Hi, our customers who cast and machine parts in small batches keep asking for an inspection cell: a six-axis collaborative arm that moves a laser scanner round a part on a table, delivered complete with its stand and controller. Today they scan by hand, which ties up a skilled person for hours. I expect about 100 a year. It's a premium product, so reliability comes before price, but don't spend money where it does nothing.

The arm has to carry 10 kg at its flange, as some customers will swap the scanner for other tools. Make that flange ISO 9409-1-50-4-M6. It should reach at least 1250 mm from the first axis, and 800 mm/s at the tool is plenty. The arm's foot takes four M8 on a 170 mm circle, so that it also fits stands they already own. The table must be at least 480 by 800 mm, 750 to 1000 mm high, and take fixtures with M8 screws on a 90 mm grid. The customer's own optical tracker tells where the scanner is. It reads 10 mm stick-on dots and must see enough of them whichever way the wrist turns. Everything on the floor has to fit in 1500 by 1100 mm and weigh under 210 kg, and nobody lets us drill the floor. Supply is single-phase 230 V. The air holds dust and oil mist. People work right beside it, so ISO 10218-1 applies, and one person must be able to free a trapped colleague with the controller dead.

We have mills, lathes, grinders, saws, a press brake and welding in house. Outside we use foundries of every kind, moulders, printing bureaus, extruders, laser cutters, coaters and an electronics assembler.

The designer's answer:

**What the arm asks of its stand**

1. **The hardest pose is the arm straight out with 10 kg.** The payload alone puts 10 x 9.81 x 1.42 = 139 Nm on J2. With the arm's own links I estimate 345 Nm, still to be tested. The stand has to hold this without floor bolts.

2. **The arm stands on a column that is tied to the table.**
   - On the table itself, the foot (95 mm radius) and its connector (174 mm from the axis) would take about 270 of the 480 mm depth.
   - A free column on feet 135 mm from its middle would need 345 / (9.81 x 0.135) = 261 kg to stay upright, over the limit for the whole cell. Wider feet would save that weight, but they would stick out where people walk.
   - Two upper and two lower ties make the table and the controller under it the counterweight. The far deck corner lies √(1080² + 450²) = 1170 mm from J1.

3. **The stand is aluminium profile, 45 x 90, with a 247.5 mm square column.** Slots let the joints between rails be adjusted at assembly, and no welded frame has to be straightened. The deck is 540 x 900 x 12 with 45 M8 threads at 90 mm. Eight levelling feet carry it all.

4. **Motion is limited to what loose feet can bear.** Tool speed is held to 1000 mm/s, and accelerating torque to 150 Nm at J2 and 245 Nm at J1. These torque limits are estimates to be tested.

**Reach, and an elbow that folds past**

5. **The lengths are 710 and 540 mm, with a 150 mm side step and 170 mm to the flange.** Reach is √(1420² + 150²) = 1428 mm. The upper arm stands to one side, about 60 mm clear of the forearm, so the forearm can swing past it. With both in one plane, the forearm would stop against the upper arm.

**Six axes from three joint cartridges**

6. **Each joint is a bench-built cartridge: motor, brake, strain wave reducer, crossed roller bearing, torque sensor and encoder round a hollow shaft.** One size for all would save variety, but the bought parts of the large one weigh 4.9 kg more than those of the small one. At J5 alone that adds 4.9 x 9.81 x 1.25 = 60 Nm to J2, which has an estimated 35 Nm to spare. So there are three sizes.

| Axis | Holding load, estimated | Rated: motor x ratio x 0.7 | Brake x ratio | Speed |
|---|---|---|---|---|
| J1 | none on a level floor | 3.4 x 160 x 0.7 = 380 Nm | 720 Nm | 120°/s |
| J2 | 345 Nm | 380 Nm | 720 Nm | 120°/s |
| J3 | 134 Nm | 1.9 x 120 x 0.7 = 160 Nm | 288 Nm | 180°/s |
| J4 | 36 Nm | 0.64 x 100 x 0.7 = 45 Nm | 80 Nm | 180°/s |
| J5 | 28 Nm | 45 Nm | 80 Nm | 180°/s |
| J6 | small, as the scanner sits on its axis | 45 Nm | 80 Nm | 180°/s |

7. **Peak torque has a second path at the narrowest bolt ring.** The reducer's hub has eight screws and two hardened pins. At J2's 800 Nm peak the pins alone would see 800 / (2 x 0.024) = 16.7 kN each, on 50.3 mm², or 332 MPa of shear. At J3 it is 404 MPa.

8. **Motor heat sets the motor's size.** Shear in the large motor's air gap is 3.4 / (2π x 0.03575² x 0.032) = 13 kPa at its rating, and just under 16 kPa in the small one. The stators are bonded into aluminium housings, so that the castings cool them.

9. **Cables run through the joints.** Outside leads would snag on parts and people. Steel tubes with bores of 18 and 13 mm carry them, and one clamp in each casting holds them. J6 turns 225° over an estimated 630 mm of free lead, which is 357°/m against a limit of 360.

**Castings that open for a hand and stay shut to oil mist**

10. **The base and five links are sand castings in A356-T6, with 5 mm link walls.** Milling hollow curved links from solid wastes most of the block, and die-casting tools don't pay at 100 a year. Each link has a cover that gives access to the screws, plugs and clamps.

11. **Every opening of the arm has a seal.** Lip seals run on the reducers' steel rings. Foam gaskets are squeezed from 2 to 1.4 mm under the covers. The inside breathes through a membrane vent at the flange. The flange's centre, left open, would let mist in under any other tool, so a sealing cap closes it 7 mm below the face.

**People beside the arm**

12. **Every joint measures its output torque in two channels, so most contacts along the arm can be noticed.** A battery-fed release unit on the column has a key and one hold-to-run button for each axis. It frees the brakes with the controller dead. Freed at J2 or J3, the arm would drop on the trapped person, so the controller shorts the motors' windings through contacts that close without power, to let it sink slowly. This needs the robot's cable plugged in and the controller switched off at its isolator, as its power holds the contacts open. The arm's weight would still come down on them, so the unit's label says to prop the arm first.

**Dots that the tracker sees from any side**

13. **The scanner sits in a cage.** A flat plate of dots vanishes when it turns away from the tracker. Eleven nodes on a sphere, each with eleven facets, carry 121 dots. The twelfth place, at the top, stays open for the bracket. Carbon tubes join the nodes.

14. **No printed shell lies between the cage and the cameras.** The cage's three stays, the optical bar and the bracket all meet in one milled aluminium core. The printed shells are only covers. The bracket's hub is bolted straight to the flange, as an adapter between them would put the cage 10 mm further out, and closer to the stand.

**Making**

- Rails and column: sawn from 6063-T6 extrusion, anodised.
- Deck, foot and joining plates: laser cut. Base plate and top plate: milled, 22.5 mm thick.
- Gussets: die cast in A380. At 46 a cell, or 4600 a year, they pay for a die, which asks for 2° of draft.
- Pendant cradle: laser-cut sheet steel, bent.
- Links and base: sand cast, with seats and cover faces milled.
- Cartridge housings, shields, shafts, hubs, tubes and sensors: turned. The seal tracks are hardened to 55 HRC and ground.
- Covers, bands, nodes and scanner shells: sintered PA12, with no tooling.
- Bracket and core: milled 6061-T6. Flange unit and bracket hub: turned. Optical bar: laser cut, then drilled on the mill.
- Gaskets: laser-cut PVC-free nitrile foam, as oil swells EPDM. Joint boards: four-layer FR4, from the electronics assembler.
- Bought: controller, pendant, motors, reducers, bearings, brakes, encoders, seals, connectors, cameras, laser, carbon tubes, feet and release unit.

**Assembly and service**

1. Slide the nuts into the rails. Build the table and the foot frame, then add column, upper ties, deck and top plate. Mount pendant, controller and release unit.
2. Build and test each cartridge on the bench.
3. Fit J1 and the connector to the base on the bench and plug them in through its open foot, then bolt the base to the top plate.
4. Work outward link by link, drawing the harness through. J4's screws need a long straight bit down the forearm. The cap closes the flange last.
5. Fit earth lugs and clamps, and close the covers.
6. Build the scanner round its core, glue the cage in a jig, seal the shells' gaps, then fit the tail in a bead of the same silicone and hang the scanner from the bracket.

For service, a joint board is reached through its link's cover or by taking its cartridge out. J1's is reached through the base's open foot, once the base is unbolted. The scanner's card is reached by cutting the tail's bead and taking the tail off inside the finished cage.

**Check against the brief**

- 10 kg payload: not shown. J2 is estimated to need 345 of 380 Nm, under a tenth to spare. Its load has to be worked out from weighed parts, then J2 needs a heat run stretched out; if it falls short, it needs a larger motor.
- Reach of 1250 mm: met, 1428 mm. Getting round a part isn't shown: the buyer has to name the largest one, and its scanning poses have to be worked out.
- 800 mm/s: the limit is set at 1000 mm/s; steady feet at that speed are to be tested.
- Table of 480 x 800 mm, 750 to 1000 mm high: met, 540 x 900 mm, 883 mm high, M8 at 90 mm.
- Floor space of 1500 x 1100 mm: met, 1283 x 935 mm over deck, base plate and foot pads.
- Under 210 kg: 184 kg, of which the stand's 120 kg is an estimate; to be weighed.
- No drilling: met, on levelling feet. That they stay down when an amplifier fails at speed: missed, see the second weak spot.
- Flange and foot patterns: met, four M6 on 50 mm and four M8 on 170 mm. The flange unit's Ø90 would miss the standard's Ø63, so its tool end is turned down to Ø63 for 10 mm, beyond the tool socket. Standard tools bolt straight on.
- 230 V single-phase: met by the bought controller, rated 230 V and 2 kW.
- Dust and oil mist: missed by the controller, whose fan and louvres would draw mist in. It needs a closed, cooled cabinet, to be settled with its maker. The seals of arm and scanner are to be tested. Vents in the scanner's tail would let mist in to the card, so it has none. A bead of soft, oil-resistant silicone closes the shells' seams and the gaps round core, stays, cameras and laser; it gives way, where a hard filler would push on core and stays. The card's heat leaves through the core, which needs a heat run.
- Dots in view: to be tested with a tracker.
- ISO 10218-1 and contact forces: to be tested. The class 2M laser can harm an eye behind a magnifier, so it needs a warning sign. Release with the controller dead: provided for every axis, but it needs a prop that one person can set, and the sinking speed has to be worked out; then a rescue by one person is to be tried.
- Reliability: not shown. The lives of reducers, bearings, seals, hub pins and leads have to be worked out for a duty that the buyer has to give.
- Cost: not costed.

Weak spots, all still open:

- With the arm raised by 45° and fully loaded, the far feet may start to lift at about 180 Nm of accelerating torque. J2's limit of 150 Nm stays 30 Nm below that, but J1 can accelerate too, so both limits have to be worked out together and then tested.
- If an amplifier fails at speed, the brakes alone stop the arm and the feet can lift by some millimetres. J1's brake, which has no load to hold, and J2's, at 720 / 345 = 2.1 times its load, must be weaker and the column's feet wider, though no wider than the table's; how much has to be worked out and tried, with 210 - 184 = 26 kg left.
- There are no hard stops; the controller's safety zones keep the arm off the stand. With the controller dead nothing limits the leads' twist, so each joint needs a stop at the ends of its range. Such stops still let the arm reach the stand, so the prop has to keep it off.
- J6's leads have almost no twist to spare. Their free length has to be measured, and the wrist's loop made longer if it is short.
- How well the upper arm's casting feeds is not proven, so its first one is X-rayed, and the feeders must change if it has pores.

The model that follows doesn't have the weaker brakes, the wider feet, the stops, the prop, the controller's closed cabinet and the laser's warning sign yet. All must be in before it is released.

design.py (build123d, millimetres) builds the pieces and their assembly, and ends with product, the parts list, where each made piece names the folder of its shop programs. Its other words: bodies: what moves as one, the first standing still; joins: how the copies of a body hold; joints: a tree, each at 0 in the pose drawn; couples: gears, screws, belts and cables; cables: drawn only; order: each copy with the way it comes from, and how far; show: about six seconds of the product at work; yearly: how many are made in a year; spec: the ratings, loads, sizes and flows of such a product; drives: what moves each axis; tools: tool points with their payload; unit: two parts of one bought reducer or screw. Part 1 of 4:

FILE: design.py
"""Scanning cell: a six-axis collaborative arm with a laser scanner, on a pedestal that is tied to a table."""

import math
from functools import cache
from types import SimpleNamespace as Sizes

from build123d import *


# ---------------------------------------------------------------- fasteners
PITCH = {2.5: 0.45, 3: 0.5, 4: 0.7, 5: 0.8, 6: 1, 8: 1.25, 12: 1.75}
TAP_DRILL = {2.5: 2.05, 3: 2.5, 4: 3.3, 5: 4.2, 6: 5, 8: 6.8, 12: 10.2}
CLEAR = {2.5: 2.9, 3: 3.4, 4: 4.5, 5: 5.5, 6: 6.6, 8: 9}
HEAD = {2.5: 4.5, 3: 5.5, 4: 7, 5: 8.5, 6: 10, 8: 13}  # ISO 4762
KEY = {2.5: 2, 3: 2.5, 4: 3, 5: 4, 6: 5, 8: 6}
SINK_D = 17.92  # ISO 10642 M8
PRESS, BEARING_FIT, SLIP, BOND = 0.02, 0.01, 0.06, 0.06  # on the diameter
LEAD_IN, EDGE_BREAK = 0.4, 0.4
PRINT_PLAY = 0.4  # across, where a sintered piece takes another
LIP_SQUEEZE = 0.25

# ---------------------------------------------------------------- stand
GRID = 45  # 45 x 90 profile with slots for M8 nuts
HALF = GRID / 2
SLOT = [(5.7, 0), (4.2, 1.5), (4.2, 4), (10, 4), (10, 9), (5.5, 14)]  # half width, depth
SLOT_LIP = SLOT[2][1]
PORT_THREAD = 18
CAP_PIN_D, CAP_PIN_L, CAP_BLADE_T = 6.84, 12, 2  # an end cap's pins, in the profile's screw ports
TABLE_X, TABLE_L, TABLE_W = -1080, 540, 900  # far edge, along x, along y
FOOT_D, FOOT_H, FOOT_THREAD = 80, 49, 12
PLATE_T, JOIN_T, HEAVY_T = 12, 8, 22.5
LEG_L = 720
LEG_Z = FOOT_H + PLATE_T
TOP_RAIL_Z = LEG_Z + LEG_L + GRID  # the rails' middles
LOW_RAIL_Z = LEG_Z + 2 * GRID
SHELF_Y = 135
DECK_CORNER_R = 1
DECK_SCREWS = [(x, y) for x in (HALF - TABLE_L / 2, TABLE_L / 2 - HALF) for y in (-360, 0, 360)]
DECK_GRID = [(90 * i, 90 * j) for i in range(-2, 3) for j in range(-4, 5)]  # M8 for fixtures
COLUMN_W, COLUMN_L, COLUMN_CORNER = 247.5, 900, 17
COLUMN_SLOTS = (-90, -22.5, 22.5, 90)
COLUMN_PORTS = [(x, y) for x in (-110, 110) for y in (-110, 110)] + [(112.5, 0), (-112.5, 0), (0, 112.5), (0, -112.5)]
COLUMN_Z = LOW_RAIL_Z + GRID + HEAVY_T
TIE_Y = COLUMN_W / 2 + HALF
UPPER_TIE_L, LOWER_TIE_L = 685, 720
STUB_X = (-145, 135)
BASE_PLATE_W, TOP_PLATE_W, PLATE_CORNER = 405, 285, 20
BASE_PLATE_SCREWS = [(x, y) for x in (-157.5, 157.5) for y in (-TIE_Y, TIE_Y)]
BASE_PLATE_TAPS = [p for s in (-90, 90) for t in (-TIE_Y, TIE_Y) for p in ((s, t), (t, s))]
TOP_PLATE_GRID = [(GRID * i, GRID * j) for i in range(-2, 3) for j in range(-2, 3) if 2 in (abs(i), abs(j))]  # only the grid's outer ring
EDGE_HOLES, EDGE_HOLE_DEPTH = (-HALF, HALF), 12  # M6, in the top plate's edge
PLATE_BORE_D, PLATE_GRIP = 14, 12  # counterbores, and the metal under them
GUSSET_W, GUSSET_LEG, GUSSET_CHEEK, GUSSET_TIP, GUSSET_DRAFT = 43, 7, 5, 7, 2
CRADLE_T, CRADLE_W, CRADLE_REACH, CRADLE_RELIEF = 2, 174, 108, 7
CRADLE_Z, CRADLE_H, CRADLE_WING, CRADLE_ARM, CRADLE_DROP = 935, 160, 18, 32, 48
CRADLE_NOSE_AT, CRADLE_NOSE_L, CRADLE_NOSE_H = 60, 14, 5  # hooks into the pendant
CRADLE_TAPER, CRADLE_HOLES = (70, 7), [(96, z) for z in (134, 146, -40, -28)]  # the arm's top falls by 7 over 70; holes for M4 in arm and wing
CRADLE_PLAY, KEEL_H, KEEL_LEAD_IN = 0.6, 14, 4  # the pendant's keel between the wings
CRADLE_SCREWS = [(x, z) for x in (-HALF, HALF) for z in (35, 125)]
PENDANT_W, PENDANT_H, PENDANT_T, PENDANT_Z, PENDANT_Y = 176, 258, 22, 880, -255
PENDANT_RIBS, PENDANT_RIB_R = (76, 120, 164, 208), 30  # low and round, across its face
CABINET_X, CABINET_L, CABINET_W, CABINET_H, PLINTH_H, DOOR_T = -1012, 270, 404, 362, 38, 18
CABINET_LUGS, CABINET_LUG_T = [(CABINET_L + 10, y) for y in (-SHELF_Y, SHELF_Y)], 3
PENDANT_LEAD_D, PENDANT_LEAD_Y, CORD_GRIP_Y = 6.5, -40, 14  # where the lead crosses the low side rail
EARTH_COLUMN_Z, LUG_T = 70, 1  # under the top plate
RELEASE_BOX, RELEASE_BOX_Z, RELEASE_LUG, RELEASE_LUG_T = (80, 130, 45), 170, 12, 3  # the brake release unit, on the column's back under the top plate
RELEASE_SCREWS = [(0, side * (RELEASE_BOX[1] / 2 + RELEASE_LUG)) for side in (-1, 1)]

# ---------------------------------------------------------------- arm
BASE_Z = COLUMN_Z + COLUMN_L + HEAVY_T
J2_HEIGHT, UPPER_ARM_L, FOREARM_L, WRIST_STEP, FLANGE_L = 245, 710, 540, 150, 170
ELBOW_BAND_AT, FOREARM_MOUTH = 98, 147  # from J3
WRIST_DIP = 6
J1_SEAT, J2_SEAT, J3_SEAT, J4_SEAT, J5_SEAT, J6_SEAT = 94, 106, 80, 141, 52, 92  # along each axis
BASE_D, BASE_PCD, BASE_RIM, BASE_NECK_D, BASE_BAND_Z, BASE_BOLT_GRIP = 190, 170, 16, 150, 86, 12
BASE_DOWEL, BASE_DOWELS = (8, 20), [(-HALF, -84), (HALF, 84)]  # half in the top plate, half in the foot
BASE_PAD_X, BASE_PAD_W, BASE_PAD_H = 100, 120, 64
BASE_PAD_WALL, BASE_POCKET = 8, (86, 40)  # the pad is cored out behind the connector
# The base's connector is a heavy-duty rectangular one of size 16B, with a bulkhead housing and a side-entry hood
CONNECTOR_FLANGE, CONNECTOR_FLANGE_T, CONNECTOR_HOLES, CONNECTOR_CUT_OUT, CUT_OUT_R, CONNECTOR_Z = (113, 43), 4, (103, 32), (82, 35), 4, 32
CONNECTOR_L, HOUSING_H, HOOD_H, HOOD_GLAND, INSERT = 93.5, 29, 45, (30, 26), (77, 27, 10)
PAD_SEAT_D, PAD_SEAT_Z, EARTH_AT, RELEASE_AT = 22, 62.5, (82, 50), (83, 30)  # spot faces on the pad's top, for the earth screw and the brake release socket
RELEASE_THREAD, RELEASE_PITCH, RELEASE_SOCKET_H, RELEASE_KEY = 16, 1.5, 14, 1.5  # an A-coded M12 connector, IEC 61076-2-101
BASE_EAR_R, BASE_EAR_ANGLE, BASE_EAR_Z, BASE_EAR_H, BASE_EAR_SEAT_D = 64, -60, 17, 18, 16  # the boss for the harness clamp
BASE_O_RING = (150, 2.5)  # bore and cord
WALL, COVER_WALL, GASKET_T, GASKET_GAP = 5, 3, 2, 1.4
COVER_BOSS_D, COVER_BORE_D, COVER_STOP_D, COVER_GRIP, COVER_THREAD = 11, 7.8, 6.6, 3, 8
COVER_MOUTH_R = 0.4  # blunts the lip where a screw's pocket leaves a steep skin
SEAL_W, SEAL_RISE = 4, 2.5  # the lip seal in each link's mouth
J3_SEAL_IN = 10  # J3's lies deeper, past the motor housing, so that its lip runs on the reducer's steel
LIGHT_AT, LIGHT_L, LIGHT_W = 108, 96, 18
FLANGE_D = 90
ISO_D, ISO_PCD, ISO_PILOT, ISO_DOWEL = 63, 50, 31.5, 6  # ISO 9409-1-50-4-M6
ISO_STEP, FLANGE_CAP, FLANGE_CAP_AT = 10, (30, 6), 13  # the tool end's length; bore and width of the cap in its centre, and how deep the cap's back lies
ISO_THREAD_L, ISO_DRILL_L = 9.5, 12  # the tool screws' holes are blind, and their threads end above the sensor's pilot
FLANGE_MOUTH, TOOL_PORT_Z, VENT_Z, VENT_ANGLE = 11, 60.5, 40, -65
VENT_CHANNEL_W, VENT_CHANNEL_H = 10, 4  # across the sensor's rim, so that the inside of the arm breathes through the vent
TOOL_THREAD, TOOL_PITCH, TOOL_THREAD_L = 8, 0.5, 7  # the mounting thread of an M8 panel socket, IEC 61076-2-104
SLEEVE_R, SLEEVE_L, SLEEVE_SQUEEZE, SET_SCREW = 28, 10, 0.3, 4  # the scanner cable's clamp in the flange

# A link's skin is lofted through ovals that stand on its middle plane: x, y inside the bend, x, y outside it, half the depth.
SHOULDER_ROWS = [
    (78, -124, -78, -124, 78), (78, -108, -78, -90, 78), (78, -94, -78, -35, 78), (79, -87, -78, 25, 78),
    (81, -83, -77, 59, 78), (82, -82, -72, 72, 78), (83, -81, -59, 77, 78), (87, -79, -25, 78, 78),
    (94, -78, 35, 78, 78), (104, -78, 85, 78, 78), (115, -78, 115, 78, 78)]
UPPER_ARM_ROWS = [
    (116, 78, 116, -78, 78), (124, 78, 165, -78, 78), (130, 80, 217, -78, 78), (135, 84, 265, -57, 78),
    (138, 90, 285, -5, 77), (141, 102, 281, 60, 73), (143, 135, 276, 135, 67), (147, 230, 268, 230, 60),
    (150, 380, 261, 380, 55), (148, 520, 263, 520, 57), (145, 600, 268, 610, 61), (143, 628, 271, 670, 63),
    (140, 639, 272, 719, 64), (136, 644, 256, 759, 64), (129, 647, 210, 774, 63), (116, 648, 155, 772, 62),
    (103, 648, 112, 772, 62), (89, 648, 89, 772, 62)]
ELBOW_ROWS = [
    (-62, 88, 62, 88, 62), (-62, 78, 65, 58, 63), (-63, 71, 72, 25, 67), (-64, 66, 76, -9, 70), (-66, 62, 56, -50, 71),
    (-69, 60, 10, -72, 69), (-75, 58, -30, -68, 65), (-85, 57, -68, -61, 60), (-98, 57, -98, -57, 57), (-J4_SEAT, 57, -J4_SEAT, -57, 57)]
FOREARM_ROWS = [  # the near wall runs straight, so that a driver reaches J4's screws from the cover
    (-FOREARM_MOUTH, -54, -FOREARM_MOUTH, 54, 54), (-200, -49, -200, 52, 50), (-280, -41, -280, 53, 46), (-360, -36, -360, 60, 45),
    (-425, -35, -435, 71, 49), (-466, -36, -495, 82, 55), (-482, -40, -540, 83, 59), (-488, -46, -571, 58, 58),
    (-491, -53, -586, 14, 53), (-493, -62, -588, -32, 48), (-493, -74, -587, -74, 47)]
WRIST_ROWS = [
    (-47, 75, 47, 75, 47), (-47, 66, 49, 50, 48), (-48, 59, 54, 22, 51), (-50, 54, 57, -7, 55), (-52, 51, 42, -40, 56),
    (-55, 49, 8, -56, 55), (-60, 48, -24, -53, 51), (-68, 47, -55, -49, 48), (-80, 47, -80, -47, 47), (-102, 47, -102, -47, 47)]

# A cover parts along the line from "a" to "b"; its screws lie along that line and to either side of it.
# Ears are two more bosses in the parting: the first takes the link's earth screw
SHOULDER_COVER = Sizes(a=(-78, -72), b=(72, 78), screws=[(15, 0), (49, 54), (163, 54), (200, 0)], ears=[(95, 64), (95, -64)])
LOWER_COVER = Sizes(a=(275, 150), b=(212, -78), screws=[(30, 0), (110, 57), (207, 44)], ears=[(76, 38), (76, -38)])
UPPER_COVER = Sizes(a=(178, 773), b=(267, 600), screws=[(30, 40), (113, 50), (176, 0)], ears=[])
ELBOW_COVER = Sizes(a=(66, 50), b=(-78, -60), screws=[(42, 52), (135, 48), (167, 0)], ears=[(100, 58), (100, -58)])
FOREARM_COVER = Sizes(a=(-588, -42), b=(-484, 80), screws=[(40, 37), (122, 40)], ears=[(103, 44), (146, 0)])
WRIST_COVER = Sizes(a=(53, 28), b=(-50, -50), screws=[(28, 35), (97, 33)], ears=[(60, 43), (60, -43)])
LINK_LUG_L, CLAMP_W, CLAMP_WALL, CLAMP_REACH = 13, 9, 2, 8  # from the screw to the lug's end; a clamp's band with its cushion, and from its screw to its bore
CLAMP_BORES = {"Base": 12, "Shoulder": 13, "Upper arm": 11, "Elbow": 12, "Forearm": 10, "Wrist": 8}  # each about 0.5 under the bundle that it grips
CLAMP_TURNS = {"Shoulder": 90, "Upper arm": 90, "Elbow": 90, "Forearm": 180, "Wrist": 90}  # about their screws

# What all cartridges share
WINDING_GAP = 2  # the air all round the motor's potted end windings; IEC 61800-5-1 asks 1.5 on 230 V mains
WINDING_IN, WINDING_OUT = 1, 3  # how far the end windings stand back from the iron's bore and from its outside
BEARING_WALL, STATOR_UNDERCUT = 3.5, (0.3, 4)  # round a rotor bearing; depth and width of the relief at the large stator's shoulder
ROTOR_HUB_WALL, ROTOR_WEB, ROTOR_GAP = 3, 4, 1.5  # the large magnet rotor's hub and web, and the air between its rim and the front bearing's boss
CAN_RELIEF = (0.5, 12)  # gap and length, where a cover's boss is cut back for the motor housing
SHIELD_SCREW, SHIELD_ANGLES = (2.5, 8), (60, 120, 210, 330)  # the large end shield goes on one way only
WASHER_H, WASHER_FREE, WASHER_W = 2, 3.5, 3.5  # the wave washer before the front bearing: fitted, free, across
PILOT_PLAY, NOSE_L, SPIGOT_L, HUB_SPIGOT_L = 0.02, 2.5, 1.5, 4  # the reducer's pilots: to the housing, the output bearing, the sensor
HUB_PIN_BOND = 0.15  # the hub's pins in the flexspline; the retaining compound fills what their places scatter
TUBE_WALL, TUBE_PLAY, TUBE_BALL_W, TUBE_LAND = 1, 0.02, 4, 1.5
SEAL_RAMP, TUBE_RAMP, TRACK_RELIEF, CAM_LAND = 15, 0.4, 0.1, 1  # a lip's lead-in and its rise on the tube; the shaft's seal track under its bearing seat; the wave generator's stop
TRACK_HRC, TRACK_CASE = 55, 0.5  # both seal tracks are hardened, the shaft's by induction and the tube through, and then plunge ground
READER_GAP, READER_T, READER_POST, READER_SOCKET = 0.5, 2, 2.5, (4, 8, 2.5)  # the encoder's read head; its socket's depth, width and rise over the board
TIE_GRIP, RIM_TIE, RIM_TIE_GRIP = 0.5, (3, 8), 2.5  # the tie screws end 0.5 over the seat; those of the sensor's rim
GUARD_RISE, GUARD_T, GUARD_NECK, GUARD_NOTCH, GUARD_FEET = 3.2, 1.6, 2.2, 5, (60, 150, 330)  # the ring over the gauges; its feet stand at the roots of spokes that have none
GAUGE_TIE_ANGLE, GAUGE_TIE, GAUGE_LEAD_D, GAUGE_SQUEEZE = 270, (1.8, 0.8, 3), 2, 0.2  # the tie's width, thickness and head
TERMINAL, TERMINAL_AT, GUARD_NOTCH_AT = (2.4, 7, 0.8), 8, 14.5  # the terminal strip, and how far it and the ring's notch lie before the tie


def drive(**given):
    """The sizes of one joint cartridge. z is 0 on the link's seat and rises toward the output."""
    s = Sizes(**given)
    s.nose = s.flange + NOSE_L
    s.washer = s.nose - s.seal_w - 1 - WASHER_H
    s.front_bearing = s.washer - s.ball_w
    s.stator_top = s.front_bearing + s.front_nest - WINDING_GAP - s.winding  # the end windings nest round the bearings
    s.stator_end = s.stator_top - s.stack
    s.rotor_stop = min(s.stator_top, s.front_bearing - 3)
    s.shield_face = s.stator_end - s.winding - WINDING_GAP
    s.rear = s.shield_face - 2
    s.rear_bearing = s.shield_face + s.nest - 1.5 - s.ball_w
    s.shield = s.rear_bearing - 1
    s.brake_hub = s.shield - 5
    s.brake_end = s.shield - s.brake_l
    s.shaft_end = s.brake_end + 2.5
    s.tube_bearing = s.shaft_end - 1 - TUBE_BALL_W
    s.rings = s.tube_bearing - 2.5
    s.reader = s.rings - READER_GAP
    s.board = s.reader - READER_T - READER_POST
    s.tube_end = s.board + 1.5
    s.cam = s.nose + 1.5
    s.cam_top = s.cam + s.cam_w
    s.tube_seal_z = s.cam_top + CAM_LAND
    s.spline_top = s.flange + s.spline_l
    s.race_z = s.spline_top + 3 + 0.75 * s.roller
    s.roller_top = s.spline_top + s.roller_w
    s.out = s.roller_top + 1 + s.rim
    s.web = s.boss_top + s.web_t
    s.wide = s.can > s.tail  # a wide motor reaches over its front bearing, and its end shield carries the spacers
    s.socket_r = s.tail / 2 - 5.5
    s.tube_bore, s.tube_ball_d = s.tube - 2 * TUBE_WALL, s.tube_ball[1]
    s.ring_r = s.hub_d / 2 + 0.5
    s.neck_r, s.guard_top = s.recess / 2 - GUARD_NECK, s.web + GUARD_RISE + GUARD_T
    s.bell = s.d + 2.5
    s.seat_pin, s.rim_pin = (0, s.outer[3] / 2), (-s.link[3] / 2, 0)
    s.ties, s.rim_ties = [(side * s.outer[3] / 2, 0) for side in (-1, 1)], [(0, side * s.link[3] / 2) for side in (-1, 1)]
    s.tie_top = s.tie_l + TIE_GRIP
    return s


# Three sizes of cartridge serve the six axes. Bolt rings are (thread, length, count, circle) and carry the peak torque by friction:
# grade 12.9 with threadlocker, and flange sealant on their faces. A dowel (diameter, length) clocks each end. In the hub's small ring
# the screws hold three quarters of the peak, and hardened pins in two of its ten places take the rest.
# The coil (radius, turns) is the slack in the torque sensor's lead. The can is the motor housing's diameter, the tail that of brake, read head and board.
# A motor's torque is what it gives for good
LARGE = drive(
    size=40, ratio=160, d=142, flange=8, can=118, tail=108, spacer_pcd=101, lead_r=44,
    stator=108, stator_bore=72, stack=32, winding=6, front_nest=11, nest=5, shaft=35, shoulder=38, bore=23, tube=20,
    ball="6807", ball_d=47, ball_w=7, waves=(4, 0.5, 125), seal_d=45, seal_w=4, brake_l=14, hub_d=39, tube_ball=("6704", 27), tube_seal=(26, 4),
    spline_l=41, teeth=102, cam_w=12, boss=62, boss_bore=32, boss_top=59, press=0.05, pin=(6, 10), hub_pin=(8, 16), tie_l=65, spread=1.5,
    roller_w=20, roller=5, race=114, roller_bore=84, rim=8, rim_d=114, web_t=8, recess=76, pilot=81, window=7, window_pcd=68, coil=(27, 2), seat_t=16, floor_t=7,
    outer=(5, 80, 12, 130), hub=(8, 20, 10, 48), link=(6, 25, 16, 100), motor_nm=3.4, brake_nm=4.5, rated=380, peak=800,
    grams=dict(spline=2010, flex=370, cam=380, outer=780, inner=690, stator=1140, rotor=440, brake=470, disc=70, ball=14))
MEDIUM = drive(
    size=32, ratio=120, d=110, flange=16, can=88, tail=88, spacer_pcd=82, lead_r=35,
    stator=76, stator_bore=46, stack=42, winding=6, front_nest=5, nest=5, shaft=25, shoulder=28, bore=21.5, tube=20,
    ball="6805", ball_d=37, ball_w=7, waves=(3, 0.5, 90), seal_d=35, seal_w=4, brake_l=13, hub_d=31, tube_ball=("6704", 27), tube_seal=(26, 4),
    spline_l=37, teeth=81.5, cam_w=10, boss=46, boss_bore=26, boss_top=60, press=0.04, pin=(6, 10), hub_pin=(6, 14), tie_l=70, spread=1.3,
    roller_w=19, roller=4, race=87, roller_bore=64, rim=8, rim_d=88, web_t=7, recess=56, pilot=61, window=5, window_pcd=50, coil=(21, 3), seat_t=15, floor_t=7,
    outer=(4, 80, 12, 100), hub=(6, 16, 10, 35), link=(5, 25, 12, 77), motor_nm=1.9, brake_nm=2.4, rated=160, peak=400,
    grams=dict(spline=1000, flex=160, cam=220, outer=430, inner=400, stator=835, rotor=260, brake=300, disc=45, ball=11))
SMALL = drive(
    size=20, ratio=100, d=80, flange=5, can=62, tail=62, spacer_pcd=56, lead_r=22,
    stator=50, stator_bore=32, stack=26, winding=5, front_nest=0, nest=0, shaft=20, shoulder=23, bore=16.5, tube=15,
    ball="6804", ball_d=32, ball_w=7, waves=(3, 0.4, 80), seal_d=28, seal_w=4, brake_l=12, hub_d=25, tube_ball=("6702", 21), tube_seal=(21, 3),
    spline_l=27, teeth=51, cam_w=8, boss=32, boss_bore=17.5, boss_top=37, press=0.03, pin=(4, 8), hub_pin=(4, 10), tie_l=45, spread=1,
    roller_w=16, roller=4, race=61, roller_bore=44, rim=6, rim_d=62, web_t=5, recess=39, pilot=43, window=3.5, window_pcd=35, coil=(15, 3), seat_t=12, floor_t=6,
    outer=(3, 55, 8, 73), hub=(4, 12, 10, 24), link=(4, 18, 8, 52), motor_nm=0.64, brake_nm=0.8, rated=45, peak=105,
    grams=dict(spline=520, flex=50, cam=70, outer=240, inner=160, stator=230, rotor=55, brake=130, disc=15, ball=9))
SPACER_ANGLES, SPACER_THREAD, NOTCH_W, BRAKE_FLANGE, BOARD_T, WINDOWS = (30, 150, 270), 6, 7, 2.5, 1.6, 12
GROMMET_H, GROMMET_LIP, ANCHOR_LIP, MEMBRANE, GAUGE_H = 3, 0.2, 1, 1, 1.5  # a grommet stands inside the tube's bore by its lip
GAUGE_ANGLES = [90 * k + turn for k in range(4) for turn in (0, 30)]  # two bridges, each on four spokes at right angles: side load and the cup's oval cancel
SOCKET_W, SOCKET_L, SOCKET_PLAY, PLUG_TOP = 6.8, 9.5, 0.4, 9  # the motor's connector; the plug ends 9 over the board's underside
PLUGS = dict(bus_in=(-11.5, 15), bus_out=(11.5, 15), gauge=(0, -19), light=(13, -21))  # on the smallest joint board, seen from its top; the others are spread
BRAKE_PLUG_ANGLE = 60
BANDS = dict(base=(146, 155, 161, 34), elbow=(111, 116, 114, 48), wrist=(91, 96, 95, 27))  # seat, first end, second end, width

# ---------------------------------------------------------------- scanner
HUB_BORE, HUB_FLOOR, HUB_SHORT, HUB_LONG, HUB_FLAT, HUB_GRIP = 64, 17, 16, 70, 42, 8
BRACKET_T, BRACKET_WEB, BRACKET_RIB, POCKET_R = 24, 4, 5, 3.2
BRACKET_OUTLINE = [  # along J6 from the flange, up, corner radius
    (7, 42, 0), (67, 42, 0), (102, 112, 26), (142, 116, 50), (184, 92, 40), (216, 58, 20), (216, 35, 0), (252, 35, 0),
    (252, 82, 40), (160, 142, 80), (90, 156, 50), (52, 140, 36)]
BRACKET_TRUSS = [(20, 61), (74, 61), (35, 95), (90, 92), (54, 133), (100, 113), (89, 150), (128, 119), (136, 143), (167, 107), (184, 122), (200, 81), (234, 88)]
BRACKET_FOOT_SCREWS, BRACKET_TIP_SCREWS, BRACKET_TIP_Z = (31, 56), (223, 245), 45
CLIP_AT = 126  # on the bracket's back
CAGE_AT, CAGE_R, CAGE_TURN = 228, 126, -55  # an icosahedron, open at the top
STRUT_D, STRUT_L, STAY_D, STAY_L, STAY_FROM, STAY_COLLAR = 12, 108, 10, 114, 8, 46
NODE_FACETS, NODE_BASE, NODE_TOP, TARGET_D, TARGET_T = 10, (31, -2), (26.5, 17), 10, 0.3
TARGET_SEAT_D, TARGET_SEAT, NODE_HUB_R = 16.5, 0.4, 9.5  # each reflector lies in a shallow round seat
NODE_WINDOW, NODE_NOTCH = [(-2.2, 15.5), (0, 12), (2.2, 15.5)], [(-5, -2), (5, -2), (0, 1)]  # over and under each corner between two facets
NODE_FOOT_D, NODE_FOOT_H, NODE_FOOT_R, FRONT_NODES = 6, 7, 24, (3, 4, 5)  # the scanner is laid down on these
BAR_X, BAR_T, BAR_W, BAR_H, BAR_Z, BAR_R = 24, 6, 160, 56, 3, 26
CAMERA_Y, CAMERA_D, CAMERA_L, LASER_W, LASER_L, OPTIC_SCREW = 55, 36, 54, 28, 62, 10  # the laser's windows stand in the cage's front opening
SHELL_WALL = 2.5
GRIP_ROWS = [(24, 160, -25, 31, 26), (10, 146, -24, 31, 24), (-12, 62, -27, 31, 20), (-40, 46, -38, 14, 18), (-72, 38, -50, -12, 16)]  # x, width, under, over, radius
GRIP_SCREWS = [(y, z) for y in (-31, 31) for z in (-19, 19)]
TAIL_X, TAIL_SCREWS, TAIL_GRIP, TAIL_BOSS_D, TAIL_SPIGOT = -22, [(-22, -12), (22, -12)], 4, 9, (5.8, 1.5)  # the tail comes off behind the stays
TAIL_POCKET_W, TAIL_PLAY = 6.2, 0.6  # for a screw's head; round each of the two spigots
TAIL_SOCKET_X, TAIL_SOCKET_Z, TAIL_TURRET_D, SOCKET_NUT = -33, 26, 19, (10, 2)  # the lead's socket on the tail
HATCH_D, HATCH_AT, HATCH_TURN = 20, (-2, 55, 3), 28  # a capped hole behind each camera's plug
CORE_BACK, CORE_W, CORE_FOOT, CORE_TOP, CORE_CHANNEL, FORK_PLAY, STAY_BOND = -15, 34, -20, 53, 12, 0.1, 0.2
CORE_SCREWS, CORE_DOWELS, CORE_DOWEL = [(u, v) for u in (-10, 10) for v in (-19, 19)], [(0, -19), (0, 19)], (4, 10)  # on the bar
DOWEL_SLOT_L = 5  # the bar's hole for the upper dowel is long toward the lower one
FRONT_SCREW_Y, CARD_SCREWS, CARD_T, LEAD_HOLE_D, SOCKET_D = 24, [(-10, -14), (10, 14)], 5, 6, 5.6

ON_Z = (Align.CENTER, Align.CENTER, Align.MIN)
X, Y, Z = Vector(1, 0, 0), Vector(0, 1, 0), Vector(0, 0, 1)


# ================================================================ features
def polar(r, angle):
    return r * math.cos(math.radians(angle)), r * math.sin(math.radians(angle))


def circle_of(count, pcd):
    return [polar(pcd / 2, 360 * (k + 0.5) / count) for k in range(count)]


def bolts(ring):
    return circle_of(*ring[2:])


def hub_places(s):
    """The hub's eight screws, and its two pins."""
    ring = bolts(s.hub)
    return [p for p in ring if abs(p[0]) > 1], [p for p in ring if abs(p[0]) < 1]


def spacer_places(s):
    return [polar(s.spacer_pcd / 2, a) for a in SPACER_ANGLES]


def shield_places(s):
    """The threads in the motor housing's wall."""
    return [polar((s.can + s.stator) / 4, a) for a in SHIELD_ANGLES] if s.wide else spacer_places(s)


def chamfered(corners):
    """An outline in which each corner with a third number is cut off by that much."""
    out = []
    for k, (u, v, *cut) in enumerate(corners):
        for near in (corners[k - 1], corners[(k + 1) % len(corners)]) if cut else ():
            part = cut[0] / math.dist((u, v), near[:2])
            out.append((u + (near[0] - u) * part, v + (near[1] - v) * part))
        out += [] if cut else [(u, v)]
    return out


def flat(points, holes=()):
    return Face(Wire.make_polygon(points), [Wire.make_polygon(h) for h in holes])


def rounded(corners):
    """A face from corners (u, v, radius)."""
    face = flat([c[:2] for c in corners])
    for u, v, r in corners:
        if r:
            face = face.fillet_2d(r, [face.vertices().sort_by_distance((u, v, 0))[0]])
    return face


def revolved(profile, at=Plane.XY, mode=Mode.ADD):
    revolve(at.location * (Plane.XZ * flat(chamfered(profile))), Axis(at.origin, at.z_dir), mode=mode)


def rounds(places, d, z0, z1, at=Plane.XY, mode=Mode.ADD):
    with Locations(*[at.location * Pos(x, y, z0) for x, y in places]):
        Cylinder(d / 2, z1 - z0, align=ON_Z, mode=mode)


def holes(places, d, z0, z1, at=Plane.XY):
    rounds(places, d, z0, z1, at, Mode.SUBTRACT)


def tapped(places, d, depth, at):
    """Blind threads that go down from the plane; the drill goes three pitches deeper."""
    holes(places, d, -depth, 0, at)
    holes(places, TAP_DRILL[d], -depth - 3 * PITCH[d], 0, at)


def sunk(places, top, through):
    """Countersunk holes for ISO 10642 M8."""
    holes(places, CLEAR[8], top - through, top)
    with Locations(*[(x, y, top - SINK_D / 2) for x, y in places]):
        Cone(0, SINK_D / 2, SINK_D / 2, align=ON_Z, mode=Mode.SUBTRACT)


def broken_mouths(places, d, at):
    """Breaks the edges of holes that go down from the plane."""
    r = d / 2 + EDGE_BREAK
    with Locations(*[at.location * Pos(x, y, -r) for x, y in places]):
        Cone(0, r, r, align=ON_Z, mode=Mode.SUBTRACT)


def block(x0, x1, y0, y1, z0, z1, mode=Mode.ADD):
    with Locations((x0, y0, z0)):
        Box(x1 - x0, y1 - y0, z1 - z0, align=Align.MIN, mode=mode)


def sleeve(bore, d, z0, z1, *edge):
    with BuildPart() as p:
        revolved([(bore / 2, z0, *edge), (d / 2, z0, *edge), (d / 2, z1, *edge), (bore / 2, z1, *edge)])
    return p.part


def facing(z, way=1):
    return Plane((0, 0, z), x_dir=X, z_dir=Z * way)


def hexagon(across):
    return [polar(across / math.sqrt(3), 60 * k) for k in range(6)]


def octagon(w, corner):
    return chamfered([(w / 2, w / 2, corner), (-w / 2, w / 2, corner), (-w / 2, -w / 2, corner), (w / 2, -w / 2, corner)])


def quarter_turns(points):
    return [p for k in range(4) for x, y in points for p in [((x, y), (-y, x), (-x, -y), (y, -x))[k]]]


# ================================================================ standard parts
@cache
def make_cap_screw(d, length):
    with BuildPart() as p:
        revolved([(0, -length), (d / 2, -length, d / 12), (d / 2, 0), (HEAD[d] / 2, 0), (HEAD[d] / 2, d), (0, d)])
        extrude(Pos(0, 0, d) * flat(hexagon(KEY[d])), 0.55 * d, dir=-Z, mode=Mode.SUBTRACT)
    return p.part


def make_countersunk_screw(length):
    with BuildPart() as p:
        revolved([(0, -length), (4, -length, 0.8), (4, 4 - SINK_D / 2), (SINK_D / 2, 0), (0, 0)])
        extrude(flat(hexagon(5)), 3.5, dir=-Z, mode=Mode.SUBTRACT)
    return p.part


def make_tapping_screw():
    with BuildPart() as p:
        revolved([(0, -13), (0.3, -13), (1.45, -10.7), (1.45, 0), (2.75, 0), (2.75, 2.4, 1), (0, 2.4)])
    return p.part


def make_nut(d, across, height):
    with BuildPart() as p:
        extrude(flat(hexagon(across)), height, dir=Z)
        holes([(0, 0)], d, 0, height)
    return p.part


def make_nylon_nut():
    with BuildPart() as p:
        add(make_nut(4, 7, 3.2))
        revolved([(2, 3.2), (3.3, 3.2), (2.8, 5), (2, 5)])
    return p.part


def make_dowel(d, length):
    with BuildPart() as p:
        revolved([(0, 0), (d / 2, 0, d / 10), (d / 2, length, d / 10), (0, length)])
    return p.part


def make_o_ring(bore, cord):
    with BuildPart() as p:
        Torus((bore + cord) / 2, cord / 2)
    return p.part


def groove(bore, cord):
    """Inner radius, outer radius and depth of a face groove that squeezes its O-ring by a quarter."""
    return bore / 2, bore / 2 + 1.4 * cord, 0.75 * cord


def cut_groove(ring):
    inner, outer, depth = groove(*ring)
    revolved([(inner, 0), (outer, 0), (outer, depth), (inner, depth)], mode=Mode.SUBTRACT)


def make_cord_grip():
    """A P-clip; the lead runs along x."""
    with BuildPart() as p:
        block(-8, 8, -9, CORD_GRIP_Y, 0, LUG_T)
        rounds([(CORD_GRIP_Y, PENDANT_LEAD_D / 2 + 1)], PENDANT_LEAD_D + 2, -8, 8, Plane.YZ)
        holes([(CORD_GRIP_Y, PENDANT_LEAD_D / 2 + 1)], PENDANT_LEAD_D, -8, 8, Plane.YZ)
        holes([(0, 0)], 8.4, 0, LUG_T)
    return p.part


def make_earth_lug():
    with BuildPart() as p:
        rounds([(0, 0)], 17, 0, LUG_T)
        block(7, 22, -3, 3, 0, LUG_T)
        block(12, 22, -3, 3, 0, 6)
        holes([(0, 0)], 8.4, 0, LUG_T)
    return p.part


def make_link_lug():
    """The earth lead loops through its barrel, which lies along x."""
    with BuildPart() as p:
        rounds([(0, 0)], 8, 0, LUG_T)
        block(3, LINK_LUG_L, -2.5, 2.5, 0, LUG_T)
        block(6, LINK_LUG_L, -2.5, 2.5, 0, 3.5)
        holes([(0, 0)], 4.3, 0, LUG_T)
    return p.part


def clamp_loop(bore):
    """The middle of a clamp's loop; z is the way through it."""
    return Plane((CLAMP_REACH + bore / 2, 0, CLAMP_WALL + bore / 2), x_dir=X, z_dir=Y)


def make_harness_clamp(bore):
    """A cushioned P-clip, DIN 3016; its screw draws the loop shut on the harness."""
    with BuildPart() as p:
        block(-CLAMP_W / 2, CLAMP_REACH + bore / 2, -CLAMP_W / 2, CLAMP_W / 2, 0, LUG_T)
        rounds([(0, 0)], bore + 2 * CLAMP_WALL, -CLAMP_W / 2, CLAMP_W / 2, clamp_loop(bore))
        holes([(0, 0)], bore, -CLAMP_W / 2, CLAMP_W / 2, clamp_loop(bore))
        holes([(0, 0)], 4.3, 0, LUG_T)
    return p.part


def make_set_screw(d):
    with BuildPart() as p:
        revolved([(0, -d), (d / 2, -d, d / 8), (d / 2, 0), (0, 0)])
        extrude(flat(hexagon(d / 2)), 0.4 * d, dir=-Z, mode=Mode.SUBTRACT)
    return p.part


def make_slot_nut():
    """z = 0 is the profile's face."""
    with BuildPart() as p:
        side = [(9.5, -SLOT_LIP), (9.5, -8.5), (6, -12)]
        extrude(Plane.YZ * flat(side + [(-y, z) for y, z in side[::-1]]), 10, both=True)
        holes([(0, 0)], 8, -12, 0)
    return p.part


def make_end_cap():
    """The round pin places it. The other is a blade that grips only across the profile, and so takes up the scatter of the ports' pitch.
    Their barbs are drawn plain"""
    with BuildPart() as p:
        rounds(RAIL_PORTS[1:], CAP_PIN_D, -CAP_PIN_L, 0)
        block(HALF - CAP_BLADE_T / 2, HALF + CAP_BLADE_T / 2, -HALF, HALF, -CAP_PIN_L, 0, Mode.INTERSECT)
        rounds(RAIL_PORTS[:1], CAP_PIN_D, -CAP_PIN_L, 0)
        block(-GRID, GRID, -HALF, HALF, 0, 3)
        chamfer(p.edges().group_by(Axis.Z)[-1], 1)
    return p.part


def make_foot_pad():
    with BuildPart() as p:
        revolved([(0, 0), (FOOT_D / 2, 0, 1), (FOOT_D / 2, 6), (36, 8), (35, 16, 2), (12, 18), (0, 18)])
    return p.part


def make_foot_stem():
    with BuildPart() as p:
        revolved([(0, 18), (FOOT_THREAD / 2, 18), (FOOT_THREAD / 2, 85, 1), (0, 85)])
        extrude(Pos(0, 0, 25) * flat(hexagon(14)), 7, dir=Z)
    return p.part


# ================================================================ stand
def slot_at(x, face):
    """A slot in the side y = face, which is followed toward -x."""
    return [(x + w, face - deep) for w, deep in SLOT] + [(x - w, face - deep) for w, deep in SLOT[::-1]]


def port_at(x, y):
    return [(x + u, y + v) for u, v in circle_of(16, TAP_DRILL[8])]


def rail_section():
    """Outline and hollows of the 45 x 90 profile. The hollows are"""
    half = [(y, -x) for x, y in slot_at(0, GRID)] + [(GRID, HALF - 1.5), (GRID - 1.5, HALF)]
    half += slot_at(HALF, HALF) + slot_at(-HALF, HALF) + [(1.5 - GRID, HALF), (-GRID, HALF - 1.5)]
    waist = [(10, 19.5), (10, 12.5), (15, 7), (15, -7), (10, -12.5), (10, -19.5)]
    corners = [[(sx * x, sy * y) for x, y in ((35, 12.5), (42.5, 12.5), (42.5, 20), (35, 20))] for sx in (-1, 1) for sy in (-1, 1)]
    return half + [(-x, -y) for x, y in half], [waist + [(-x, -y) for x, y in waist], *corners]


def column_section():
    """Outline and hollow of the column. The hollow is"""
    h = COLUMN_W / 2
    side = [(h - COLUMN_CORNER, h), *(p for x in COLUMN_SLOTS[::-1] for p in slot_at(x, h)), (COLUMN_CORNER - h, h)]
    inner = [(100, 105), (82, 105), (75, 113), (75, h - 5), (37, h - 5), (37, 113), (30, 105)]
    return quarter_turns(side), [quarter_turns(inner + [(-x, y) for x, y in inner[::-1]])]


RAIL_PORTS = [(-HALF, 0), (HALF, 0)]
RAILS = {  # length, whether the lower end is tapped, and whether a hand meets the ends' edges, which are then broken
    "Leg": (LEG_L, True, False), "Stub leg": (GRID, True, False), "Top side rail": (TABLE_W, False, False), "Cross rail": (TABLE_L - 2 * GRID, False, True),
    "Low side rail": (TABLE_W - 2 * GRID, False, True), "Low end rail": (TABLE_L - 4 * GRID, False, True), "Upper tie": (UPPER_TIE_L, False, False),
    "Lower tie": (LOWER_TIE_L, False, False), "Foot rail": (COLUMN_W, False, False)}


def rail(length, tapped_end, bare_ends):
    with BuildPart() as p:
        Box(2 * GRID, GRID, length, align=ON_Z)
        if bare_ends:
            chamfer(p.edges().filter_by(Plane.XY), EDGE_BREAK)
        extrude(flat(*rail_section()), length, dir=Z, mode=Mode.INTERSECT)
        holes(RAIL_PORTS, TAP_DRILL[8], 0, length)
        if tapped_end:
            holes(RAIL_PORTS, 8, 0, PORT_THREAD)
    return p.part


def make_leg(): return rail(*RAILS["Leg"])
def make_stub_leg(): return rail(*RAILS["Stub leg"])
def make_top_side_rail(): return rail(*RAILS["Top side rail"])
def make_cross_rail(): return rail(*RAILS["Cross rail"])
def make_low_side_rail(): return rail(*RAILS["Low side rail"])
def make_low_end_rail(): return rail(*RAILS["Low end rail"])
def make_upper_tie(): return rail(*RAILS["Upper tie"])
def make_lower_tie(): return rail(*RAILS["Lower tie"])
def make_foot_rail(): return rail(*RAILS["Foot rail"])


def make_column():
    with BuildPart() as p:
        extrude(flat(*column_section()), COLUMN_L, dir=Z)
        holes(COLUMN_PORTS, TAP_DRILL[8], 0, COLUMN_L)
        holes(COLUMN_PORTS, 8, COLUMN_L - PORT_THREAD, COLUMN_L)
    return p.part


DECK_EDGE = Plane((-TABLE_L / 2, 0, PLATE_T / 2), z_dir=-X)
TOP_PLATE_EDGE = Plane((-TOP_PLATE_W / 2, 0, HEAVY_T / 2), x_dir=Y, z_dir=-X)


def make_deck():
    with BuildPart() as p:
        with BuildSketch():
            RectangleRounded(TABLE_L, TABLE_W, DECK_CORNER_R)
        extrude(amount=PLATE_T)
        chamfer(p.edges().filter_by(Plane.XY), EDGE_BREAK)
        sunk(DECK_SCREWS, PLATE_T, PLATE_T)
        holes(DECK_GRID, 8, 0, PLATE_T)
        broken_mouths(DECK_GRID, 8, facing(PLATE_T))
        tapped([(0, 0)], 5, 6, DECK_EDGE)
        broken_mouths([(0, 0)], 5, DECK_EDGE)
    return p.part


def make_foot_plate():
    with BuildPart() as p:
        Box(2 * GRID, GRID, PLATE_T, align=ON_Z)
        sunk(RAIL_PORTS, PLATE_T, PLATE_T)
        holes([(0, 0)], FOOT_THREAD, 0, PLATE_T)
    return p.part


JOIN_SCREWS = [(x, y) for x in (-HALF, HALF) for y in (-GRID, 0, GRID)]


def make_joining_plate():
    with BuildPart() as p:
        Box(2 * GRID, 3 * GRID, JOIN_T, align=ON_Z)
        sunk(JOIN_SCREWS, JOIN_T, JOIN_T)
    return p.part


def make_base_plate():
    with BuildPart() as p:
        extrude(flat(octagon(BASE_PLATE_W, PLATE_CORNER)), HEAVY_T, dir=Z)
        chamfer(p.edges().filter_by(Plane.XY), EDGE_BREAK)
        holes(BASE_PLATE_SCREWS, CLEAR[8], 0, HEAVY_T)
        holes(BASE_PLATE_SCREWS, PLATE_BORE_D, PLATE_GRIP, HEAVY_T)
        broken_mouths(BASE_PLATE_SCREWS, PLATE_BORE_D, facing(HEAVY_T))
        holes(BASE_PLATE_TAPS, 8, 0, HEAVY_T)
        broken_mouths(BASE_PLATE_TAPS, 8, facing(HEAVY_T))
    return p.part


def make_top_plate():
    with BuildPart() as p:
        extrude(flat(octagon(TOP_PLATE_W, PLATE_CORNER)), HEAVY_T, dir=Z)
        chamfer(p.edges().filter_by(Plane.XY), EDGE_BREAK)
        holes(COLUMN_PORTS, CLEAR[8], 0, HEAVY_T)
        holes(COLUMN_PORTS, PLATE_BORE_D, PLATE_GRIP, HEAVY_T)
        broken_mouths(COLUMN_PORTS, PLATE_BORE_D, facing(HEAVY_T))
        holes(circle_of(4, BASE_PCD) + TOP_PLATE_GRID, 8, 0, HEAVY_T)
        broken_mouths(circle_of(4, BASE_PCD) + TOP_PLATE_GRID, 8, facing(HEAVY_T))
        holes(BASE_DOWELS, BASE_DOWEL[0] - PRESS, HEAVY_T - BASE_DOWEL[1] / 2, HEAVY_T)
        tapped([(y, 0) for y in EDGE_HOLES], 6, EDGE_HOLE_DEPTH, TOP_PLATE_EDGE)
        broken_mouths([(y, 0) for y in EDGE_HOLES], 6, TOP_PLATE_EDGE)
    return p.part


GUSSET_PARTING = Plane((HALF, HALF, 0), x_dir=(-1, 1, 0), z_dir=(1, 1, 0))

GUSSET_HOLES = [Plane((HALF, GUSSET_LEG, 0), z_dir=Y), Plane((GUSSET_LEG, HALF, 0), z_dir=X)]


def gusset_pocket():
    with BuildPart() as pocket:
        lip = GUSSET_PARTING.offset(GUSSET_TIP)
        extrude(lip * Face.make_rect(3 * GRID, GUSSET_W - 2 * GUSSET_CHEEK), -GRID, taper=GUSSET_DRAFT)
        block(GUSSET_LEG, 2 * GRID, GUSSET_LEG, 2 * GRID, -GRID, GRID, Mode.INTERSECT)
        fillet(pocket.edges().filter_by(Axis.Z).sort_by_distance((0, 0, 0))[0], 3)
        fillet(pocket.edges().filter_by(lambda e: abs(e.center().Z) > GUSSET_LEG and e.center().X + e.center().Y < GRID + GUSSET_LEG), 1)
    return pocket.part


def gusset_casting():
    """Two legs along x and y between two cheeks; it leaves its die along the diagonal."""
    with BuildPart() as p:
        for reach in (-GRID, GUSSET_TIP):
            extrude(GUSSET_PARTING * Face.make_rect(3 * GRID, GUSSET_W), reach, taper=GUSSET_DRAFT)
        extrude(flat([(0, 0), (GRID, 0), (GRID, GUSSET_TIP), (GUSSET_TIP, GRID), (0, GRID)]), GRID, both=True, mode=Mode.INTERSECT)
        add(gusset_pocket(), mode=Mode.SUBTRACT)
    return p.part


def make_gusset():
    with BuildPart() as p:
        add(gusset_casting())
        for at in GUSSET_HOLES:
            holes([(0, 0)], CLEAR[8], -GUSSET_LEG, 0, at)
    return p.part


def cradle_sides():
    """The wing and the arm on each side, as (reach from the column, height)."""
    top, near, far = CRADLE_WING + CRADLE_NOSE_H, CRADLE_NOSE_AT, CRADLE_NOSE_AT + CRADLE_NOSE_L
    wing = [(0, 0), (8, 0), (CRADLE_REACH - 18, -CRADLE_DROP), (CRADLE_REACH, -CRADLE_DROP), (CRADLE_REACH, CRADLE_WING),
            (far, CRADLE_WING), (far - CRADLE_NOSE_H, top), (near, top), (near, CRADLE_WING), (0, CRADLE_WING)]
    low, (run, fall) = CRADLE_H - CRADLE_ARM, CRADLE_TAPER
    return wing, [(0, low), (CRADLE_REACH, low), (CRADLE_REACH, CRADLE_H - fall), (8 + run, CRADLE_H - fall), (8, CRADLE_H), (0, CRADLE_H)]


def make_cradle():
    """The back lies on z = 0, y is up, and the sides are bent toward +z."""
    w, t = CRADLE_W / 2, CRADLE_T
    channel = rounded([(-w, 0, 2 * t), (w, 0, 2 * t), (w, CRADLE_REACH, 0), (w - t, CRADLE_REACH, 0), (w - t, t, t), (t - w, t, t), (t - w, CRADLE_REACH, 0), (-w, CRADLE_REACH, 0)])
    with BuildPart() as keep:
        for side in cradle_sides():
            extrude(Plane.ZY * flat(side), w + 1, both=True)
        block(CRADLE_RELIEF - w, w - CRADLE_RELIEF, 0, CRADLE_H, 0, t)
    with BuildPart() as p:
        extrude(Plane.XZ * channel, CRADLE_H + 1, both=True)
        add(keep.part, mode=Mode.INTERSECT)
        holes(CRADLE_SCREWS, CLEAR[8], 0, t)
        holes(CRADLE_HOLES, CLEAR[4], -w, w, Plane.ZY)
    return p.part


# The pendant and the controller are bought whole. The pendant's origin is the middle of its lower front edge.
def make_pendant_holder():
    w, seat, nose = PENDANT_W / 2, CRADLE_Z + CRADLE_WING - PENDANT_Z, -COLUMN_W / 2 - CRADLE_NOSE_AT - PENDANT_Y
    keel, back = CRADLE_W / 2 - CRADLE_T - CRADLE_PLAY, 118  # the shoulders lie on the wings, and the keel between them
    with BuildPart() as p:
        block(-w, w, 0, PENDANT_T, 0, PENDANT_H)
        fillet(p.edges().filter_by(Axis.Y), 14)
        block(-w, w, PENDANT_T, back, seat, seat + CRADLE_H - CRADLE_WING - CRADLE_ARM - CRADLE_NOSE_H - 2)  # grip and enabling switch
        block(-w, w, nose - CRADLE_NOSE_L - 1, nose + 1, seat, seat + CRADLE_NOSE_H + 1, Mode.SUBTRACT)
        extrude(Pos(0, 0, seat) * flat(chamfered([(-keel, PENDANT_T), (keel, PENDANT_T), (keel, back, KEEL_LEAD_IN), (-keel, back, KEEL_LEAD_IN)])), KEEL_H, dir=-Z)
        block(-60, 62, -3, PENDANT_T, -20, 6)
        block(-60, 62, -3, -2, 1, 2, Mode.SUBTRACT)  # the lip's seam, and the slot for the tablet's plug
        block(-16, 18, -3, 2, 0, 3, Mode.SUBTRACT)
        block(-30, 50, 4, 60, PENDANT_H - 30, PENDANT_H + 10)
        extrude(Plane.XZ.offset(-8) * rounded([(-16, PENDANT_H, 0), (34, PENDANT_H, 0), (28, PENDANT_H + 48, 16), (-10, PENDANT_H + 48, 16)]), 62, dir=Y)
        for x0, x1 in ((-w - 5, 10 - w), (w - 10, w + 8)):
            for z in (6, 168):
                block(x0, x1, -5, PENDANT_T - 2, z, z + 23)
        block(11 - w, w - 11, 0, 9, 12, PENDANT_H - 14, Mode.SUBTRACT)
    return p.part


def make_pendant_tablet():
    with BuildPart() as p:
        block(11 - PENDANT_W / 2, PENDANT_W / 2 - 11, 1, 9, 12, PENDANT_H - 14)
        with BuildSketch(Plane.YZ):
            with Locations([(PENDANT_RIB_R, z) for z in PENDANT_RIBS]):
                Circle(PENDANT_RIB_R)
            Rectangle(2, PENDANT_H, align=(Align.MIN, Align.MIN), mode=Mode.INTERSECT)
        extrude(amount=PENDANT_W / 2 - 13, both=True)
    return p.part


def make_stop_button():
    with BuildPart() as p:
        revolved([(0, 0), (11, 0), (11, 8), (16, 8), (16, 18, 3), (0, 19)], Plane((9, 8, PENDANT_H + 30), z_dir=-Y))
    return p.part


# The controller's origin lies under the middle of its door.
def make_controller_cabinet():
    w, top = CABINET_W / 2, PLINTH_H + CABINET_H
    with BuildPart() as p:
        block(DOOR_T, CABINET_L, -w, w, PLINTH_H, top)
        block(8, CABINET_L - 8, 4 - w, w - 4, 0, PLINTH_H)
        for z in (top - 24, top - 34):
            block(60, 225, -w, 3 - w, z, z + 4, Mode.SUBTRACT)  # louvres
        holes([(210, top - 86), (210, top - 256), (240, top - 294)], 6, -3, 0, Plane.XZ.offset(w))
        block(CABINET_L - 20, CABINET_L, -w, w, top - 3, top, Mode.SUBTRACT)  # the lid ends before the back
        block(DOOR_T, DOOR_T + 1.5, -w, 2 - w, PLINTH_H, top, Mode.SUBTRACT)  # the door's seam
        block(150, 250, -w - 22, -w, PLINTH_H + 2, PLINTH_H + 54)  # the hood of the mains inlet
        for x in (154, 232):  # its two latches
            block(x, x + 6, -w - 30, -w - 22, PLINTH_H + 8, PLINTH_H + 48)
        for z in (PLINTH_H + 4, PLINTH_H + 48):
            block(154, 238, -w - 26, -w - 22, z, z + 4)
        for x, y in CABINET_LUGS:
            block(CABINET_L - 8, x + 12, y - 15, y + 15, 0, CABINET_LUG_T)
        holes(CABINET_LUGS, CLEAR[8], 0, CABINET_LUG_T)
    return p.part


DOOR = Plane((0, 0, 0), x_dir=-Y, z_dir=-X)
DOOR_PANELS, DOOR_FAN, DOOR_SWITCH, DOOR_LOCK = (99, 337), (-85, 219), (128, 316), (160, 215)


def make_controller_door():
    with BuildPart() as p:
        block(0, DOOR_T, -CABINET_W / 2, CABINET_W / 2, PLINTH_H, PLINTH_H + CABINET_H)
        for z in DOOR_PANELS:
            block(0, 2, -25, 172, z - 29, z + 29, Mode.SUBTRACT)
        block(0, 2, -32, -26, 160, 278, Mode.SUBTRACT)
    return p.part


def make_controller_panel():
    with BuildPart() as p:
        block(0.5, 2, -25, 172, -29, 29)
    return p.part


def make_controller_fan_guard():
    with BuildPart() as p:
        for r in (26, 36, 46):
            revolved([(r, 0), (r + 3, 0), (r + 3, 5), (r, 5)])
        rounds([(0, 0)], 36, 0, 7)
        with PolarLocations(0, 2, 45, 180):
            Box(116, 4, 4, align=ON_Z)
        eyes = [polar(58, 45 + 90 * k) for k in range(4)]
        rounds(eyes, 12, 0, 4)
        rounds(eyes, 7, 4, 6.5)  # the heads of its screws
    return p.part


def make_controller_isolator():
    with BuildPart() as p:
        block(-36, 36, -39, 39, 0, 4)
        revolved([(0, 4), (32, 4), (29, 16), (0, 16)])
        block(-34, 34, -7, 7, 16, 32)
    return p.part


def make_controller_lock():
    with BuildPart() as p:
        revolved([(0, 0), (13, 0), (11, 10), (0, 10)])
        block(-1, 1, -6, 6, 6, 10, Mode.SUBTRACT)
    return p.part


def make_controller_socket():
    with BuildPart() as p:
        with BuildSketch():
            RectangleRounded(48, 34, 10)
        extrude(amount=8)
    return p.part


# ================================================================ joint cartridges
# Profiles are (radius, z) with an optional chamfer.
def motor_housing_profile(s):
    c, seal, ceiling = LEAD_IN, s.nose - s.seal_w, s.washer + WASHER_H
    can, nose, ball, stator, land, mouth = (s.can - SLIP) / 2, (s.can - PILOT_PLAY) / 2, s.ball_d / 2, (s.stator + BOND) / 2, s.ball_d / 2 - WASHER_W, s.seal_d / 2
    room = winding_room(s)[1]
    stop = [(stator, s.front_bearing)] if s.wide else [(stator, s.stator_top), (room, s.stator_top), (room, s.front_bearing)]
    return [(mouth, s.nose, c), (nose, s.nose, c), (nose, s.flange), (s.d / 2, s.flange, c), (s.d / 2, 0, c), (can, 0), (can, s.rear, c),
            (stator, s.rear, c), *stop, (ball, s.front_bearing, c),
            (ball, ceiling), (land, ceiling), (land, seal), (mouth, seal)]


def winding_room(s):
    """Inner and outer radius of the hollow in which an end winding nests."""
    return s.ball_d / 2 + BEARING_WALL, s.stator / 2 - WINDING_OUT + WINDING_GAP


def motor_housing(s):
    with BuildPart() as p:
        revolved(motor_housing_profile(s))
        if s.front_nest:
            add(sleeve(*(2 * r for r in winding_room(s)), s.front_bearing, s.front_bearing + s.front_nest), mode=Mode.SUBTRACT)
        if s.wide:
            add(sleeve(s.stator_bore, s.stator + 2 * STATOR_UNDERCUT[0], s.stator_top - STATOR_UNDERCUT[1], s.stator_top), mode=Mode.SUBTRACT)
        holes(bolts(s.outer), CLEAR[s.outer[0]], 0, s.flange)
        holes(s.ties, s.outer[0], 0, s.flange)
        holes([s.seat_pin], s.pin[0] - PRESS, 0, s.flange)
        tapped([(x, -y) for x, y in shield_places(s)], 2.5, SPACER_THREAD + 1, facing(s.rear, -1))
    return p.part


def end_shield_profile(s):
    """The rear bearing fixes the rotor: its outer ring lies between this shoulder and the brake's spigot."""
    c, ball, spigot, top, boss = LEAD_IN, s.ball_d / 2, s.stator / 2, s.shield_face + s.nest, winding_room(s)[0]
    shoulder, rim = s.rear_bearing + s.ball_w, s.can / 2 - 0.25
    return [(ball - 2, top, c), *[(boss, top, c), (boss, s.shield_face)] * bool(s.nest), (spigot, s.shield_face, c), (spigot, s.rear), (rim, s.rear), (rim, s.shield, c),
            (ball, s.shield, c), (ball, shoulder), (ball - 2, shoulder)]


def lead_notch(s, z0, z1):
    """The way for the motor's lead."""
    holes([(0, s.lead_r)], NOTCH_W, z0, z1)
    block(-NOTCH_W / 2, NOTCH_W / 2, s.lead_r, s.can, z0, z1, Mode.SUBTRACT)


def end_shield(s):
    with BuildPart() as p:
        revolved(end_shield_profile(s))
        holes(shield_places(s), CLEAR[2.5], s.shield, s.rear)
        if s.wide:
            holes(spacer_places(s), 2.5, s.shield, s.shield_face)
        lead_notch(s, s.shield, s.shield_face)
    return p.part


def ramp(rise):
    """The length of a lead-in that spreads a seal's lip."""
    return round(rise / math.tan(math.radians(SEAL_RAMP)), 1)


def rotor_shaft_profile(s, stock=0.0):
    """From the front: wave generator, seal track, bearing, collar, magnet rotor, bearing, brake hub, encoder hub.
    The track is thinner than the bearing's seat, so that the bearing passes it untouched."""
    c, more = 0.3, s.press / 2 + stock
    ball, hub, last, seat = (s.shaft + BEARING_FIT) / 2 + stock, s.shaft / 2 - 0.25 + more, s.shaft / 2 - 0.5 + more, s.shoulder / 2 + more
    collar, shoulder, step = s.shoulder / 2 + 1.5, s.rear_bearing + s.ball_w, s.rear_bearing + 0.5
    track = (s.shaft - TRACK_RELIEF) / 2 + stock
    return [(s.bore / 2, s.cam_top, c), (hub, s.cam_top, c), (hub, s.cam), (track, s.cam - ramp(track - hub)), (track, s.washer + ramp(ball - track)), (ball, s.washer),
            (ball, s.front_bearing), (seat, s.front_bearing), (seat, s.front_bearing - 1),
            (collar, s.front_bearing - 1), (collar, s.rotor_stop), (seat, s.rotor_stop), (seat, shoulder, c), (ball, shoulder), (ball, step),
            (hub, step), (hub, s.brake_hub), (last, s.brake_hub), (last, s.shaft_end, c), (s.bore / 2, s.shaft_end, c)]


def rotor_shaft(s):
    with BuildPart() as p:
        revolved(rotor_shaft_profile(s))
    return p.part
